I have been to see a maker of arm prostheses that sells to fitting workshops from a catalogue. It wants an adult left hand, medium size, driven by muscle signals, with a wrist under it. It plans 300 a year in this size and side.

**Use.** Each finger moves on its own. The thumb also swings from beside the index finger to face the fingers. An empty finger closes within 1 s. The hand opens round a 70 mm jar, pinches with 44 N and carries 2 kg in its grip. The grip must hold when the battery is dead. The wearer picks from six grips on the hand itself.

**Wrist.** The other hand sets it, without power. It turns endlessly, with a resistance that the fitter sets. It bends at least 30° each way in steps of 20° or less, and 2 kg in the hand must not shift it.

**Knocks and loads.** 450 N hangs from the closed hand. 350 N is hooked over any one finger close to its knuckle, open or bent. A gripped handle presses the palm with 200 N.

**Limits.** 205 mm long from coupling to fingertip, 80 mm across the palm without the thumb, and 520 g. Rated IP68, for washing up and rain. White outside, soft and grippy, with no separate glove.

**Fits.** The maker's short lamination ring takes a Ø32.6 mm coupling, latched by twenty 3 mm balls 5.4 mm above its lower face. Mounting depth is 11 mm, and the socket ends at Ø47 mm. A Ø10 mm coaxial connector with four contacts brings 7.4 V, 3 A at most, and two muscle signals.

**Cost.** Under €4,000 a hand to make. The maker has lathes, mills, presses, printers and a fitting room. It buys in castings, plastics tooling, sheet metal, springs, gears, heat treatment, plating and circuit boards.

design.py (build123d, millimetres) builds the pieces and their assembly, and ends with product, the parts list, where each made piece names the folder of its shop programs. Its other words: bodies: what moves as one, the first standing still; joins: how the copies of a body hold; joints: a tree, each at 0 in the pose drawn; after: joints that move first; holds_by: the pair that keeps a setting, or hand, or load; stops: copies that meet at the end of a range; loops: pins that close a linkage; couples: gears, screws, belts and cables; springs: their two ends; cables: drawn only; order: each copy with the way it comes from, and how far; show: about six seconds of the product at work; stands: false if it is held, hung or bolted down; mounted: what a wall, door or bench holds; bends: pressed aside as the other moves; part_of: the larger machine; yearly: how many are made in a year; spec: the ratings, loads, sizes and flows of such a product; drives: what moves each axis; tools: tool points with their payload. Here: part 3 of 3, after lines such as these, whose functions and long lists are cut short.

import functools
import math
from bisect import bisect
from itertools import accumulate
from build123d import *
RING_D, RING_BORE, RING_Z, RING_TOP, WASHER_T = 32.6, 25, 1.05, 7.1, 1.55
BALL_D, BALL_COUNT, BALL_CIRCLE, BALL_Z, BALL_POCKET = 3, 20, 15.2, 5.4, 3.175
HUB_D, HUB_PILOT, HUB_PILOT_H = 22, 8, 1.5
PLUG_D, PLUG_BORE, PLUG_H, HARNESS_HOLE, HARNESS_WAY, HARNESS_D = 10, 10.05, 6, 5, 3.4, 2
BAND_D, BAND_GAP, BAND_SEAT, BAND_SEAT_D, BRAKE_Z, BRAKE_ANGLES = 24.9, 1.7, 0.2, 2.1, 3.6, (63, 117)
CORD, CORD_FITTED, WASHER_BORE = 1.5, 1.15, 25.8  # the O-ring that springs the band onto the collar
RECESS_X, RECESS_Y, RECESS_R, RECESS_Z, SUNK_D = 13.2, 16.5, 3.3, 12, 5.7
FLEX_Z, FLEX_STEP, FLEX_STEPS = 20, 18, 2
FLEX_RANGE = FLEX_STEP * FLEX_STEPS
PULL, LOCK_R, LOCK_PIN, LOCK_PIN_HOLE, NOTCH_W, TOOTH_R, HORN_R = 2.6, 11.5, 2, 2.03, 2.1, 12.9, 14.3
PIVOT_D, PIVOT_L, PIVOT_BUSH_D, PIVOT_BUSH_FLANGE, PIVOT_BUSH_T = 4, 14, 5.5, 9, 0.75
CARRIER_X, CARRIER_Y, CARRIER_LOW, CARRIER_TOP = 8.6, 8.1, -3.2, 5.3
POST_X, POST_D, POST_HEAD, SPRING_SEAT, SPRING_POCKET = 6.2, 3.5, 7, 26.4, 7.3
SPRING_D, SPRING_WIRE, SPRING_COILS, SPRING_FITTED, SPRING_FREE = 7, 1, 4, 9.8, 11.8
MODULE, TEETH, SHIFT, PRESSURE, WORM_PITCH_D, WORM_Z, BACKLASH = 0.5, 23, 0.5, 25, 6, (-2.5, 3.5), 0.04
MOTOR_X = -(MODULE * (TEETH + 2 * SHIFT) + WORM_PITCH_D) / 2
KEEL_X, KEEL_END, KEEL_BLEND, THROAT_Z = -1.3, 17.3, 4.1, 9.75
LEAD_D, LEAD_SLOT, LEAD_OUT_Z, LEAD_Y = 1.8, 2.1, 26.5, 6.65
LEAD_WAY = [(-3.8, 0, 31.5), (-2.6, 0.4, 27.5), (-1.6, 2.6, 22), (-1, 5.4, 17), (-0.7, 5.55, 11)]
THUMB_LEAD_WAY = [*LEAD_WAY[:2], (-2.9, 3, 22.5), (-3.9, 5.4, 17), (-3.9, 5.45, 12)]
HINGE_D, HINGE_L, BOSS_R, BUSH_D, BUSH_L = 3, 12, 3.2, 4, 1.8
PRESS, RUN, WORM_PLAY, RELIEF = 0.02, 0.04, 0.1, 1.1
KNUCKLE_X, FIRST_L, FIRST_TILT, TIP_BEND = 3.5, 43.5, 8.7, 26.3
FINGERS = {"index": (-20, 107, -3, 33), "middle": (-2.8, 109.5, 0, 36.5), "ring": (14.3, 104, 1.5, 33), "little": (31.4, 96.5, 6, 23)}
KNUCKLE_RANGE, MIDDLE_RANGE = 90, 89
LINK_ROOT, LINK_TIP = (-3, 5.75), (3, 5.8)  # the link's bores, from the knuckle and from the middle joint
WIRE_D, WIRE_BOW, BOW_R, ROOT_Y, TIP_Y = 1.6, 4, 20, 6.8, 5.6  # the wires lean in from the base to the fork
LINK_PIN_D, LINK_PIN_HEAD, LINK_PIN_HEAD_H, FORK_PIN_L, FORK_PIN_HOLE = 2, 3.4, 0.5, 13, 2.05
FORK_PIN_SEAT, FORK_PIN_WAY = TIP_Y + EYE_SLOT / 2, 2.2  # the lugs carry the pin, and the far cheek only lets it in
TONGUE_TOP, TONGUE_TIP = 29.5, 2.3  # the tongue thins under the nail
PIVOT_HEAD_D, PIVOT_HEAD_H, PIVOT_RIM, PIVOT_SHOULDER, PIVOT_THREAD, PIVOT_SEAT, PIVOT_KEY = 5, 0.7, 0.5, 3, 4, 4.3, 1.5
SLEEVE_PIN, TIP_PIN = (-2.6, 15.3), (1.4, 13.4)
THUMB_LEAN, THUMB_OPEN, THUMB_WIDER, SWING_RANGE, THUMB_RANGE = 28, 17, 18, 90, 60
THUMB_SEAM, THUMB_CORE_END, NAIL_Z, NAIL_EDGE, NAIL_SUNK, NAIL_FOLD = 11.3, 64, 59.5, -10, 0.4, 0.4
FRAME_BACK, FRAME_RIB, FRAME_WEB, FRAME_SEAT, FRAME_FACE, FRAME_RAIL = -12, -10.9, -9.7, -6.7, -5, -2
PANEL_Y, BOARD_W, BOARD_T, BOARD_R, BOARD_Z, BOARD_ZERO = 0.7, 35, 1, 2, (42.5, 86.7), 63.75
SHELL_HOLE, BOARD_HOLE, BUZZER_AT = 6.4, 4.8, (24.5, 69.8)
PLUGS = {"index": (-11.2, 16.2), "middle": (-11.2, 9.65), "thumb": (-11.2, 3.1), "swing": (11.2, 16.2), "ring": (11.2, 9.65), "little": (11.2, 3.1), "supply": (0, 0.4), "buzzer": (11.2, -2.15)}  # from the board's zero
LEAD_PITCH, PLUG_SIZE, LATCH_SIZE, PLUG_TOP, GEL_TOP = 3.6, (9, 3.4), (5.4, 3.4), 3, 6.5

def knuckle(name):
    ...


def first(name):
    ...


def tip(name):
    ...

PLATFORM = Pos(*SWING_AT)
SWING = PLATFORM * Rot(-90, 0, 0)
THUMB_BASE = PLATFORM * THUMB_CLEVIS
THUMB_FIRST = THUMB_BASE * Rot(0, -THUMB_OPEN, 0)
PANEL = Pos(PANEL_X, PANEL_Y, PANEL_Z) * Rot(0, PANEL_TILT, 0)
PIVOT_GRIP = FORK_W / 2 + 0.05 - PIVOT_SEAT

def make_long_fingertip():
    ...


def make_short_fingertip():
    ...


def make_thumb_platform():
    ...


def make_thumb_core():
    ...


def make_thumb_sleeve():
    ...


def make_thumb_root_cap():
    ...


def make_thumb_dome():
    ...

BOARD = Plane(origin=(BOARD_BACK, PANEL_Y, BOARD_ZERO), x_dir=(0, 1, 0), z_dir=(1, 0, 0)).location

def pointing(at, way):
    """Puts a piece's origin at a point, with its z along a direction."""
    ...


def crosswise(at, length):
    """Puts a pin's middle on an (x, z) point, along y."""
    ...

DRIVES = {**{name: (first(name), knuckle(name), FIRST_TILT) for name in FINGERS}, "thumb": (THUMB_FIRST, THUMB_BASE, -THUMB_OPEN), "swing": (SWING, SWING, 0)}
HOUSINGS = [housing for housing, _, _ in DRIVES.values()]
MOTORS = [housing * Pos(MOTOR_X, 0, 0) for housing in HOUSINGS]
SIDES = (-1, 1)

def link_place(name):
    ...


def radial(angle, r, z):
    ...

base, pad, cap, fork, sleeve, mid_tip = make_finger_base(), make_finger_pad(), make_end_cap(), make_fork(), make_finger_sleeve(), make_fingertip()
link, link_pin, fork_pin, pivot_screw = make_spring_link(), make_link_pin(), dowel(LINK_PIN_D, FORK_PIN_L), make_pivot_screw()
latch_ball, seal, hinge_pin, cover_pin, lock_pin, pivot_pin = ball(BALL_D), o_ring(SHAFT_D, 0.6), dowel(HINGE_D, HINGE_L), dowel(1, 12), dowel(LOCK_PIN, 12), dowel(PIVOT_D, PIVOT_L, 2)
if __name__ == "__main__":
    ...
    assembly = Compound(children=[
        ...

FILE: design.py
        *[tip(name) * pointing((LINK_TIP[0], -FORK_PIN_SEAT, LINK_TIP[1]), (0, 1, 0)) * fork_pin for name in FINGERS],  # Fork pin
        *[tip(name) * mid_tip for name in ("index", "ring")],  # Fingertip
        tip("middle") * make_long_fingertip(),  # Long fingertip-1
        tip("little") * make_short_fingertip(),  # Short fingertip-1
        *[place * crosswise(SLEEVE_PIN, 12) * cover_pin for place in HOUSINGS[:5]],  # Cover pin
        *[tip(name) * crosswise(TIP_PIN, 12) * cover_pin for name in FINGERS],  # Cover pin
        PLATFORM * make_thumb_platform(),  # Thumb platform-1
        THUMB_BASE * make_thumb_dome(),  # Thumb dome-1
        THUMB_FIRST * make_thumb_root_cap(),  # Thumb root cap-1
        MOTORS[4] * make_thumb_core(),  # Thumb core-1
        THUMB_FIRST * crosswise((MOTOR_X, FIRST_L), HINGE_L) * hinge_pin,  # Hinge pin-7
        THUMB_FIRST * make_thumb_sleeve(),  # Thumb sleeve-1
    ])


def spot(place, x=0.0, y=0.0, z=0.0):
    return [round(v, 4) for v in (place * Pos(x, y, z)).position]


def heading(place, x=0, y=0, z=0):
    return [round(v, 6) for v in (place * Pos(x, y, z)).position - place.position]


def copies(name, *numbers):
    return [f"{name}-{n}" for n in numbers]


def series(name, count):
    return copies(name, *range(1, count + 1))


def pair(name, n):
    return copies(name, 2 * n - 1, 2 * n)


def made(name, material, finish, **more):
    return {name: {"folder": name.lower().replace(" ", "_"), "material": material, "finish": finish, **more}}


def hard_pin(d, length):
    return {"bought": f"hardened dowel pin {d} m6 x {length}, stainless 440C, 58 HRC, ISO 8734", "finish": "stainless steel", "grams": round(6.1e-3 * d * d * length, 2)}


def step(names, way=None, travel=0):
    return {"put": [names] if isinstance(names, str) else names, **({"from": list(way), "travel": travel} if way else {})}


def poured(name):
    return {"put": [name], "in_place": "poured"}


def cable(d, *points):
    """A cable through (body, point); at each it heads from the one before to the one after."""
    at = [Vector(*p) for _, p in points]
    ways = [(at[min(k + 1, len(at) - 1)] - at[max(k - 1, 0)]).normalized() for k in range(len(at))]
    return {"d": d, "finish": "grey rubber", "through": [[body, list(p), [round(v, 3) for v in way]] for (body, p), way in zip(points, ways)]}


NUMBER = {name: n for n, name in enumerate(DRIVES, 1)}
TIPS = {"index": "Fingertip-1", "middle": "Long fingertip-1", "ring": "Fingertip-2", "little": "Short fingertip-1"}
FORKS = {"index": "Finger fork-1", "middle": "Long finger fork-1", "ring": "Finger fork-2", "little": "Short finger fork-1"}
SECTORS = {**{name: f"Worm sector-{NUMBER[name]}" for name in FINGERS}, "thumb": "Thumb sector-1", "swing": "Worm sector-5"}
CLEVISES = {name: f"Finger base-{n}" if name in FINGERS else "Thumb platform-1" for name, n in NUMBER.items()}
AXES = {**{name: f"{name} knuckle" for name in FINGERS}, "thumb": "thumb flexion", "swing": "thumb swing"}
UP, DOWN, FRONT, BACK = (0, 0, 1), (0, 0, -1), (1, 0, 0), (-1, 0, 0)
ALLOY, STAINLESS, HARD_STAINLESS, BRONZE, ACETAL = "aluminium 7075-T6", "stainless steel 303", "stainless steel 420", "phosphor bronze", "acetal (POM)"
BLACK, WHITE = "black anodised", "white plastic"
GEARMOTOR = "DC gear motor 10 mm, 7.4 V, planetary 64:1, 405 rpm idle, 0.087 N m at 0.7 A, 0.26 N m at 2 A for 1 s, with Hall encoder, suppression capacitor and potted lead"


def drive_copies(name):
    n = NUMBER[name]
    return [*(f"{piece}-{n}" for piece in ("Gearmotor", "Motor guide", "End guide", "Shaft seal", "Worm lid", "Motor potting")), *pair("Hinge bush", n)]


def drive_steps(name):
    """Fills one housing."""
    n, place = NUMBER[name], DRIVES[name][0]
    body = "Swing housing-1" if name == "swing" else f"Drive housing-{n}"
    return [step(body), *(step(bush, heading(place, y=side), 6) for bush, side in zip(pair("Hinge bush", n), SIDES)),
            *({"put": [f"{guide}-{n}"], "path": [heading(place, z=way), heading(place, x=-10)]} for guide, way in (("Motor guide", -2), ("End guide", 2.8))),
            step(f"Worm-{n}", heading(place, x=-1), 12), step(f"@{name} motor", heading(place, z=1), 55),  # the worm is turned through its open pocket until the flats meet
            step(f"Worm lid-{n}", heading(place, x=-1), 5)]


def hinge_steps(name, clevis_copy):
    """Meshes the sector, and pins the housing into its clevis."""
    n, place = NUMBER[name], DRIVES[name][1]
    return [step(SECTORS[name], heading(place, x=1), 14), *([step(clevis_copy, heading(place, z=-1), 20)] if clevis_copy else []), step(f"Hinge pin-{n}", heading(place, y=1), 16)]


def finger_steps(name):
    n, place = NUMBER[name], first(name)
    return [*drive_steps(name), *hinge_steps(name, f"Finger base-{n}"), step(f"End cap-{n}", heading(place, z=1), 16), poured(f"Motor potting-{n}"), step(FORKS[name], heading(tip(name), z=1), 12),
            *(step(piece, heading(place, y=side), 12) for piece, side in zip(pair("Pivot screw", n), SIDES)), step(pair("Spring link", n), heading(place, x=1), 12), step(f"Fork pin-{n}", heading(place, y=1), 16),
            *(step(piece, heading(place, y=side), 12) for piece, side in zip(pair("Link pin", n), SIDES)),
            step(f"Finger sleeve-{n}", heading(place, z=1), 70), step(f"Cover pin-{n}", heading(place, y=1), 16), step(TIPS[name], heading(tip(name), z=1), 26), step(f"Cover pin-{n + 5}", heading(place, y=1), 16)]


def plug(name, lift):
    return "hand", spot(BOARD, *PLUGS[name], BOARD_T + lift)


LEAD_DOWN = [(-0.6, LEAD_Y, -6.5), (-1.8, 5.7, -11.5), (-2.2, 4.6, -16), (-2.2, 4.2, -20)]  # beside a finger's base, where the lead slides as the knuckle bends
LEAD_ON = {"index": [(0.1, -13.5, 82.7), (-3.4, -12, 80.2)], "middle": [(1.5, -0.9, 84), (1, -5.6, 78), (-2.8, -9.2, 74.4)], "ring": [(0.8, 17.1, 78.8), (-2.8, 13.7, 74.6)],
           "little": [(1.7, 30, 72), (2.7, 25.5, 69), (1.7, 18, 67.6), (-2.8, 13.2, 67)]}  # through the palm


def finger_cable(name):
    """It crosses the knuckle beside the cheek, on the hinge's axis."""
    return cable(LEAD_D, *((name, spot(first(name), *p)) for p in (*LEAD_WAY, (0.45, LEAD_Y, 6))), *(("hand", spot(knuckle(name), *p)) for p in LEAD_DOWN),
                 *(("hand", p) for p in LEAD_ON[name]), plug(name, PLUG_TOP))


product = {
    "name": "Myoelectric prosthetic hand with passive rotation and flexion wrist",
    "yearly": 300,
    "part_of": "forearm prosthesis",
    "stands": False,
    "mounted": ["Coupling ring-1"],

    "pieces": {
        **made("Coupling ring", ALLOY, BLACK), **made("Thrust washer", ACETAL, "black plastic"), **made("Friction band", BRONZE, "bronze"), **made("Rotation hub", ALLOY, "aluminium"),
        **made("Wrist base", ALLOY, "white paint"), **made("Lock sector", HARD_STAINLESS, "stainless steel"), **made("Yoke", ALLOY, "aluminium"), **made("Spring carrier", ALLOY, "aluminium"),
        **made("Spring post", STAINLESS, "stainless steel"), **made("Lock spring", "stainless steel 304", "stainless steel"),
        **made("Wrist bellows", "silicone", WHITE), **made("Wrist cuff", "silicone", WHITE),
        **made("Palm frame", ALLOY, BLACK), **made("Back shell", "ASA", "black plastic"), **made("Front shell", "ASA", "black plastic"), **made("Main board", "FR4", "green"),
        **made("Keypad", "TPU", WHITE), **made("Palm cover", "silicone", WHITE),
        **made("Drive housing", ALLOY, BLACK), **made("Swing housing", ALLOY, "aluminium"), **made("Swing cap", ALLOY, "aluminium"),
        **made("Worm", HARD_STAINLESS, "stainless steel"), **made("Worm sector", BRONZE, "bronze"), **made("Thumb sector", BRONZE, "bronze"),
        **made("Motor guide", BRONZE, "bronze"), **made("End guide", BRONZE, "bronze"),
        **made("Hinge bush", BRONZE, "bronze"), **made("Worm lid", "stainless steel 304", "stainless steel"),
        **made("Finger base", ALLOY, BLACK), **made("Finger pad", "rubber NBR", "black rubber"), **made("Finger spacer", STAINLESS, "stainless steel"),
        **made("End cap", ALLOY, BLACK, threads=[{"male": False, "d": 2, "pitch": 0.4, "from": [MOTOR_X, -PIVOT_SEAT, FIRST_L], "to": [MOTOR_X, PIVOT_SEAT, FIRST_L]}]),
        **made("Finger fork", ALLOY, BLACK), **made("Long finger fork", ALLOY, BLACK), **made("Short finger fork", ALLOY, BLACK),
        **made("Pivot screw", STAINLESS, "stainless steel", threads=[{"male": True, "d": 2, "pitch": 0.4, "from": [0, 0, -PIVOT_GRIP - PIVOT_THREAD], "to": [0, 0, -PIVOT_GRIP - RELIEF]}]),
        **made("Link pin", HARD_STAINLESS, "stainless steel"), **made("Spring link", "stainless spring steel 301", "stainless steel"),
        **made("Finger sleeve", "silicone", WHITE), **made("Fingertip", "silicone", WHITE), **made("Long fingertip", "silicone", WHITE), **made("Short fingertip", "silicone", WHITE),
        **made("Thumb platform", ALLOY, "aluminium"), **made("Thumb core", ALLOY, "aluminium"),
        **made("Thumb dome", "silicone", WHITE), **made("Thumb root cap", "silicone", WHITE), **made("Thumb sleeve", "silicone", WHITE),
        "Gearmotor": {"bought": GEARMOTOR, "finish": "black paint", "grams": 13},
        "Gearmotor shaft": {"bought": GEARMOTOR, "finish": "stainless steel", "grams": 0.5},
        "Vibration motor": {"bought": "coin vibration motor 8 x 3, 3 V 80 mA", "finish": "stainless steel", "grams": 0.8},
        "Coaxial plug": {"bought": "coaxial slip ring plug 10 x 5.7, 4 contacts, 3 A", "finish": "black plastic", "grams": 1.2},
        "Pivot bush": {"bought": "flanged composite bush 4 x 5.5 x 4, flange 9, bronze-backed PTFE", "finish": "bronze", "grams": 0.6},
        "Harness grommet": {"bought": "rubber cable seal 8.4 x 1.8 x 2", "finish": "black rubber", "material": "rubber", "grams": 0.1},
        "Harness bush": {"bought": "silicone sleeving 3.5 x 2.5 x 11.5", "finish": "black rubber", "material": "silicone", "grams": 0.06},
        "Plug gel": {"bought": "re-enterable silicone potting gel, 4.1 ml", "finish": "grey rubber", "material": "silicone", "grams": 4},
        "Board seal": {"bought": "neutral-cure silicone sealant, 1.4 ml", "finish": "black rubber", "material": "silicone", "grams": 1.5},
        "Motor potting": {"bought": "thixotropic black epoxy potting resin, 0.02 ml", "finish": "black plastic", "grams": 0.02},
        "Friction ring": {"bought": f"ORING {HUB_D}x{CORD}"},
        "Latch ball": {"bought": f"BALL {BALL_D}", "finish": "blackened steel"},
        "Shaft seal": {"bought": "ORING 3x0.6"},
        "Friction screw": {"bought": "ISO4026 M2x3", "finish": "stainless steel"},
        "Finger screw": {"bought": "ISO4762 M2.5x10", "finish": "stainless steel"},
        "Base screw": {"bought": "ISO10642 M2.5x8", "finish": "stainless steel"},
        "Hub screw": {"bought": "ISO10642 M2.5x12", "finish": "stainless steel"},
        "Yoke screw": {"bought": "ISO4762 M2.5x16", "finish": "stainless steel"},
        "Frame screw": {"bought": "ISO4762 M2.5x8", "finish": "stainless steel"},
        "Shell screw": {"bought": "ISO4762 M2x6", "finish": "stainless steel"},
        "Pivot pin": {"bought": f"hardened pull-out dowel pin {PIVOT_D} m6 x {PIVOT_L}, tapped M2, stainless 440C, 58 HRC", "finish": "stainless steel", "grams": 1.3},
        "Lock pin": hard_pin(LOCK_PIN, 12),
        "Hinge pin": hard_pin(HINGE_D, HINGE_L),
        "Fork pin": {"bought": f"hardened dowel pin {LINK_PIN_D} m6 x {FORK_PIN_L}, stainless 440C, 58 HRC", "finish": "stainless steel", "grams": 0.32},
        "Cover pin": {"bought": "slotted spring pin ISO 8752 1 x 12, stainless", "finish": "stainless steel", "grams": 0.05},
    },
    "bodies": {
        "socket": ["Coupling ring-1"],
        "wrist": ["Rotation hub-1", "Coaxial plug-1", "Wrist base-1", "Harness grommet-1", *series("Base screw", 4), *series("Hub screw", 4), *series("Lock sector", 2), *series("Pivot bush", 2), "Wrist bellows-1"],
        "carrier": ["Spring carrier-1", *series("Pivot pin", 2), *series("Spring post", 2), *series("Lock spring", 2)],
        "hand": ["Yoke-1", "Harness bush-1", *series("Lock pin", 2), *series("Yoke screw", 4), "Wrist cuff-1", "Palm frame-1", "Main board-1", "Board seal-1", "Plug gel-1", "Vibration motor-1", "Back shell-1", "Front shell-1", *series("Shell screw", 6),
                 "Keypad-1", "Palm cover-1", "Swing housing-1", "Swing cap-1", *drive_copies("swing"), *series("Finger base", 4), *series("Finger pad", 4), *series("Finger spacer", 8),
                 *series("Finger screw", 8), *series("Frame screw", 2),
                 *series("Worm sector", 4), *series("Hinge pin", 4), *series("Link pin", 8)],
        **{name: [*drive_copies(name), *(f"{piece}-{NUMBER[name]}" for piece in ("Drive housing", "End cap", "Finger sleeve", "Cover pin")), *pair("Pivot screw", NUMBER[name])] for name in FINGERS},
        **{f"{name} tip": [FORKS[name], TIPS[name], f"Fork pin-{NUMBER[name]}", f"Cover pin-{NUMBER[name] + 5}"] for name in FINGERS},
        **{f"{name} {side} link": [link] for name in FINGERS for side, link in zip(("near", "far"), pair("Spring link", NUMBER[name]))},
        "platform": ["Thumb platform-1", "Thumb dome-1", SECTORS["thumb"], SECTORS["swing"], *copies("Hinge pin", 5, 6)],
        "thumb": [*drive_copies("thumb"), "Drive housing-5", "Thumb core-1", "Hinge pin-7", "Thumb root cap-1", "Thumb sleeve-1", "Cover pin-5"],
        **{f"{name} worm": [f"Worm-{n}", f"Gearmotor shaft-{n}"] for name, n in NUMBER.items()},
    },
    # Every screw is set with medium thread lock; the lock pins, the fork pins, the link pins and the sectors' flats with retaining compound. The coaxial plug is bedded in silicone, and can be drawn and unsoldered.
    # The vibration motor is bonded with the board's sealant and coated with it all over, the roots of its leads too
    # The bellows' upper lip is bonded under the cuff's roof; it is drawn at rest, and stretches and folds between cuff and base
    "joins": [
        ["Coaxial plug-1", "Rotation hub-1", "glue"], ["Vibration motor-1", "Palm frame-1", "glue"], ["Keypad-1", "Back shell-1", "glue"], ["Swing cap-1", "Swing housing-1", "glue"],
        ["Harness grommet-1", "Wrist base-1", "press"], ["Harness bush-1", "Yoke-1", "press"],
        ["Thumb dome-1", "Thumb platform-1", "glue"], ["Thumb root cap-1", "Drive housing-5", "glue"], ["Wrist bellows-1", "Wrist base-1", "glue"], ["Wrist cuff-1", "Yoke-1", "glue"],
        ["Plug gel-1", "Palm frame-1", "glue"], ["Board seal-1", "Palm frame-1", "glue"], ["Board seal-1", "Main board-1", "glue"],
        ["Hinge pin-7", "Thumb core-1", "press"],  # no hinge: the thumb's tip is stiff, and this pin fixes its core
        *([f"{a}-{n}", b, how] for n in (1, 2) for a, b, how in (("Pivot bush", f"Lock sector-{n}", "press"), ("Pivot pin", "Spring carrier-1", "press"), ("Lock pin", "Yoke-1", "glue"))),
        *([piece, f"Drive housing-{n}" if n < 6 else "Swing housing-1", how] for n in NUMBER.values()
          for piece, how in ((f"Motor guide-{n}", "press"), (f"End guide-{n}", "press"), *((bush, "press") for bush in pair("Hinge bush", n)), (f"Gearmotor-{n}", "glue"), (f"Worm lid-{n}", "glue"),
                             (f"Motor potting-{n}", "glue"))),
        *([cap, f"Drive housing-{n}", "glue"] for n, cap in enumerate((*series("End cap", 4), "Thumb core-1"), 1)),  # bedded all round, they seal the tubes behind the motors
        *([piece, CLEVISES[name], how] for name, n in NUMBER.items() for piece, how in ((f"Hinge pin-{n}", "press"), (SECTORS[name], "glue"))),
        *([pin, f"Finger base-{n}", "press"] for n in range(1, 5) for pin in pair("Link pin", n)),
        *([f"Fork pin-{n}", fork, "glue"] for n, fork in enumerate(FORKS.values(), 1)),
        *([f"Cover pin-{n}", piece, "press"] for n, piece in enumerate((*series("Drive housing", 5), *FORKS.values()), 1)),
    ],
    "joints": [
        {"name": "rotation", "type": "hinge", "on": "socket", "moves": "wrist", "at": [0, 0, RING_TOP / 2], "axis": list(UP), "holds_by": ["Friction band-1", "Rotation hub-1"]},
        {"name": "flexion", "type": "hinge", "on": "wrist", "moves": "carrier", "at": [0, 0, FLEX_Z], "axis": [0, 1, 0], "range": [-FLEX_RANGE, FLEX_RANGE], "after": {"unlock": PULL},
         "holds_by": ["Lock pin-1", "Lock sector-1"]},
        {"name": "unlock", "type": "slide", "on": "carrier", "moves": "hand", "at": [0, 0, SPRING_SEAT], "axis": list(UP), "range": [0, PULL]},
        *({"name": AXES[name], "type": "hinge", "on": "hand", "moves": name, "at": spot(knuckle(name)), "axis": heading(knuckle(name), y=1), "range": [0, KNUCKLE_RANGE],
           "after": {"rotation": 0, "flexion": 0, "unlock": 0}} for name in FINGERS),  # the wrist stays locked while a finger runs, in any of its positions
        *({"name": f"{name} middle", "type": "hinge", "on": name, "moves": f"{name} tip", "at": spot(tip(name)), "axis": heading(tip(name), y=1)} for name in FINGERS),
        *({"name": f"{name} {side} link", "type": "hinge", "on": "hand", "moves": f"{name} {side} link", "at": spot(link_place(name), y=way * ROOT_Y), "axis": heading(knuckle(name), y=1)}
          for name in FINGERS for side, way in zip(("near", "far"), SIDES)),
        {"name": "thumb swing", "type": "hinge", "on": "hand", "moves": "platform", "at": spot(PLATFORM), "axis": list(UP), "range": [0, SWING_RANGE]},
        {"name": "thumb flexion", "type": "hinge", "on": "platform", "moves": "thumb", "at": spot(THUMB_BASE), "axis": heading(THUMB_BASE, y=1), "range": [-THUMB_WIDER, THUMB_RANGE]},
        *({"name": f"{name} worm", "type": "hinge", "on": "hand" if name == "swing" else name, "moves": f"{name} worm", "at": spot(place), "axis": heading(place, z=1)} for name, place in zip(DRIVES, MOTORS)),
    ],
    "loops": [{"between": [f"{name} {side} link", f"{name} tip"], "at": spot(tip(name), LINK_TIP[0], way * TIP_Y, LINK_TIP[1]), "axis": heading(tip(name), y=1)}
              for name in FINGERS for side, way in zip(("near", "far"), SIDES)],
    "couples": [{"follows": f"{name} worm", "drive": AXES[name], "ratio": TEETH, "between": [f"Worm-{n}", SECTORS[name]]} for name, n in NUMBER.items()],
    "stops": [*({"joint": "flexion", "at": side * FLEX_RANGE, "between": ["Lock pin-1", "Lock sector-1"]} for side in SIDES),
              *({"joint": "unlock", "at": at, "between": ["Yoke-1", "Pivot pin-1"]} for at in (0, PULL))],
    "bends": [*([f"Finger sleeve-{n}", f"Finger base-{n}"] for n in range(1, 5)), ["Palm cover-1", "Spring link-1"],  # the flaps and the lip fold back; the bellows folds down ahead of the hand
              *(["Wrist bellows-1", other] for other in ("Yoke-1", "Palm frame-1", "Swing housing-1", *series("Yoke screw", 4), *series("Spring post", 2)))],
    "springs": [{"copy": f"Lock spring-{n}", "from": ["hand", [side * POST_X, 0, SPRING_SEAT]], "to": ["carrier", [side * POST_X, 0, SPRING_SEAT + SPRING_FITTED]]} for n, side in enumerate(SIDES, 1)],
    # 23:1 at 37 % behind the gearmotor's 0.087 N m, or 0.26 N m at the current limit. The axes are homed on their metal stops, at a low current.
    # There is no separate brake: the worm's 4.8 degree lead locks itself, so a grip holds without current
    "drives": [{"joint": AXES[name], "by": [f"Gearmotor-{n}", f"Gearmotor shaft-{n}"], "rated": 0.74, "peak": 2.2, "speed": 105, "brake": True} for name, n in NUMBER.items()],
    # A gripped load of 2 kg lies in the palm, hangs on the four fingertips, or is shared by thumb and fingers
    "tools": [{"on": "Palm cover-1", "at": [8.8, 4, 85], "payload_kg": 2},
              *({"on": TIPS[name], "at": spot(tip(name), 7, 0, FINGERS[name][3] * 2 / 3), "payload_kg": 0.5} for name in FINGERS),
              {"on": "Thumb sleeve-1", "at": spot(THUMB_FIRST, 0, 0, THUMB_CORE_END), "payload_kg": 0.7}],
    # Supply: the two-cell pack and its switch lie in the forearm socket. 7.4 V, 3 A at most, comes with ground and two muscle signals through the coaxial plug and the harness.
    # Behind a 3 A fuse and a reverse-polarity switch it feeds six H-bridges. Their current mirrors share one resistor, which limits their sum to 2 A and which the controller reads:
    # the digits close together at 0.3 A each, and are tightened one at a time.
    # 3.3 V, 150 mA, from the board's converter feeds the controller, six Hall encoders, six keys and the vibration motor.
    # The seven-core harness (poles doubled, AWG 28) and each gearmotor's six-core lead (winding AWG 28; 3.3 V, ground and two encoder lines AWG 32) end in keyed plugs under the gel;
    # the vibration motor's two cores are soldered.
    "cables": [
        *(finger_cable(name) for name in FINGERS),
        cable(LEAD_D, *(("thumb", spot(THUMB_FIRST, *p)) for p in (*THUMB_LEAD_WAY, (-2.6, 5.9, 6.9))), ("platform", spot(THUMB_BASE, 2.8, 7.3, 0.9)), ("platform", spot(PLATFORM, -3.8, -0.6, 7)),
              ("hand", [4.3, -10.6, 58.3]), ("hand", [0.9, -8.5, 62.7]), ("hand", [-4, -9.8, 65.6]), plug("thumb", PLUG_TOP)),
        cable(LEAD_D, *(("hand", spot(SWING, *p)) for p in ((-3.8, 0, 33.5), (-2, -1, 29), (-0.9, -5.5, 25), (-1.8, -14, 23.2), (-4, -23, 23), (-6.8, -28.2, 24.2), (-11.2, -31.4, 25.6))), plug("swing", PLUG_TOP)),
        cable(HARNESS_D, ("wrist", [0, 0, PLUG_H]), ("wrist", [0, 0, RECESS_Z]), ("wrist", [0, 0, FLEX_Z - CARRIER_TOP]), ("carrier", [0, 0, FLEX_Z + CARRIER_TOP]), *(("hand", p) for p in ([0, 0, 28], [-0.2, 0, 33], [0.3, -0.1, 37.3], [2.4, 0.3, 40.2], [6.3, 1.4, 42.2], [9.1, 2.7, 44.7], [10.7, 3.7, 49.1], [9, 3.7, 55.4], [3.5, 2.5, 61.2], [-3, 1.2, 63.8])),
              plug("supply", PLUG_TOP)),
        *(cable(0.6, ("hand", [FRAME_RAIL + 1.5, BUZZER_AT[0] - 3.9, BUZZER_AT[1] + side * 0.6]), *(("hand", spot(BOARD, PLUGS["buzzer"][0] + side * LEAD_PITCH / 2, PLUGS["buzzer"][1] + rise, lift)) for rise, lift in ((2, 10), (0.1, 6), (0, 1.2)))) for side in SIDES),
    ],
    "order": [
        *({"group": f"{name} motor", "steps": [step([f"Gearmotor-{n}", f"Gearmotor shaft-{n}"]), step(f"Shaft seal-{n}", heading(DRIVES[name][0], z=-1), 14)]} for name, n in NUMBER.items()),
        *({"group": name, "steps": finger_steps(name)} for name in FINGERS),
        {"group": "swing drive", "steps": [*drive_steps("swing"), step("Swing cap-1", heading(SWING, z=1), 6), poured("Motor potting-6"), step(SECTORS["swing"], FRONT, 14)]},
        {"group": "thumb", "steps": [*drive_steps("thumb"), step("Thumb core-1", heading(THUMB_FIRST, z=1), 16), step("Hinge pin-7", heading(THUMB_FIRST, y=1), 16), poured("Motor potting-5"),
                                     *hinge_steps("thumb", "Thumb platform-1")]},
        *({"group": f"sector {n}", "steps": [step(f"Lock sector-{n}"), step(f"Pivot bush-{n}", (0, -side, 0), 5)]} for n, side in enumerate(SIDES, 1)),
        {"group": "lock", "steps": [step("Yoke-1"), step("Harness bush-1", UP, 14), *(step(f"Lock pin-{n}", (0, side, 0), 14) for n, side in enumerate(SIDES, 1)),
                                    step(series("Lock spring", 2), UP, 14), step("Spring carrier-1", DOWN, 14), step(series("Spring post", 2), UP, 22),
                                    *(step(f"@sector {n}", DOWN, 25) for n in (1, 2)), *(step(f"Pivot pin-{n}", (0, side, 0), 16) for n, side in enumerate(SIDES, 1)),
                                    step("Wrist bellows-1", UP, 25), step("Wrist cuff-1", UP, 25)]},
        {"group": "base", "steps": [step("Wrist base-1"), step("Harness grommet-1", UP, 8)]},
        {"group": "coupling", "steps": [step("Coupling ring-1"), step(series("Latch ball", BALL_COUNT), UP, 6), step("Friction band-1", UP, 8), step("Rotation hub-1", DOWN, 14), step("Thrust washer-1", UP, 6),
                                        step("Friction ring-1", UP, 6), *(step(f"Friction screw-{n}", heading(radial(angle, 0, 0), z=1), 8) for n, angle in enumerate(BRAKE_ANGLES, 1))]},
        step("Palm frame-1"), step("@lock", DOWN, 10), step(series("Yoke screw", 4), DOWN, 25),
        step(series("Finger pad", 4), FRONT, 5), *(step(f"@{name}", FRONT, 30) for name in FINGERS), step(series("Finger spacer", 8), FRONT, 10), step(series("Finger screw", 8), FRONT, 16),
        step("@swing drive", FRONT, 25), step(series("Frame screw", 2), FRONT, 20), step("@thumb", (0, -1, 0), 25), step("Hinge pin-6", UP, 16),
        step("Vibration motor-1", FRONT, 8), step("Main board-1", BACK, 10), poured("Board seal-1"), step("Back shell-1", BACK, 20), step(copies("Shell screw", 1, 2, 3, 4), BACK, 16), step("Keypad-1", heading(PANEL, x=-1), 12),
        poured("Plug gel-1"), step("Front shell-1", FRONT, 30), step(copies("Shell screw", 5, 6), FRONT, 25),
        step("Palm cover-1", UP, 150),  # drawn on over the fingers like a mitten, with the bare thumb folded and led out through its socket
        step("Thumb root cap-1", heading(THUMB_FIRST, x=-1), 20), step("Thumb dome-1", (0, -1, 0), 35), step("Thumb sleeve-1", heading(THUMB_FIRST, z=1), 60), step("Cover pin-5", heading(THUMB_FIRST, y=-1), 16),
        step("@base", DOWN, 10), step(series("Base screw", 4), DOWN, 12), step("@coupling", DOWN, 10), step(series("Hub screw", 4), DOWN, 16),
        step("Coaxial plug-1", DOWN, 8),  # soldered to the harness, which has been threaded down through the wrist
    ],
    "show": [
        {"move": {"unlock": PULL}, "seconds": 0.2}, {"move": {"flexion": -FLEX_RANGE, "rotation": -45}, "seconds": 0.9}, {"move": {"unlock": 0}, "seconds": 0.2},
        {"move": {"thumb swing": 52, "thumb flexion": -THUMB_WIDER}, "seconds": 0.6}, {"move": {"thumb flexion": 4, **{AXES[name]: 51.5 for name in FINGERS}}, "seconds": 0.7},
        {"move": {"thumb swing": 0, "thumb flexion": 0, **{AXES[name]: 0 for name in FINGERS}}, "seconds": 0.9},
        {"move": {"unlock": PULL}, "seconds": 0.2}, {"move": {"flexion": FLEX_STEP, "rotation": -110}, "seconds": 0.9}, {"move": {"unlock": 0}, "seconds": 0.2},
        {"move": {**{AXES[name]: 72 for name in FINGERS}, "thumb flexion": 17}, "seconds": 1.1}, {"move": {**{AXES[name]: 0 for name in FINGERS}, "thumb flexion": 0}, "seconds": 0.9},
    ],
    "spec": {
        "size": [None, None, 185], "grams": 459,
        "volts": 7.4, "ip": 68,
        "loads": [{"on": "Palm frame-1", "newtons": 450, "way": list(UP), "at": [FRAME_FACE, 0, 95]},
                  {"on": "Drive housing-2", "newtons": 350, "way": heading(first("middle"), x=-1), "at": spot(first("middle"), KEEL_X, 0, KEEL_END - 4)},
                  {"on": "Finger fork-1", "newtons": 44, "way": heading(tip("index"), x=-1), "at": spot(tip("index"), 3, 0, TONGUE_TOP)},
                  {"on": "Front shell-1", "newtons": 200, "way": list(BACK), "at": [7.5, 4, 82]}],  # the four fingers at their peak press a handle into the palm
    },
}
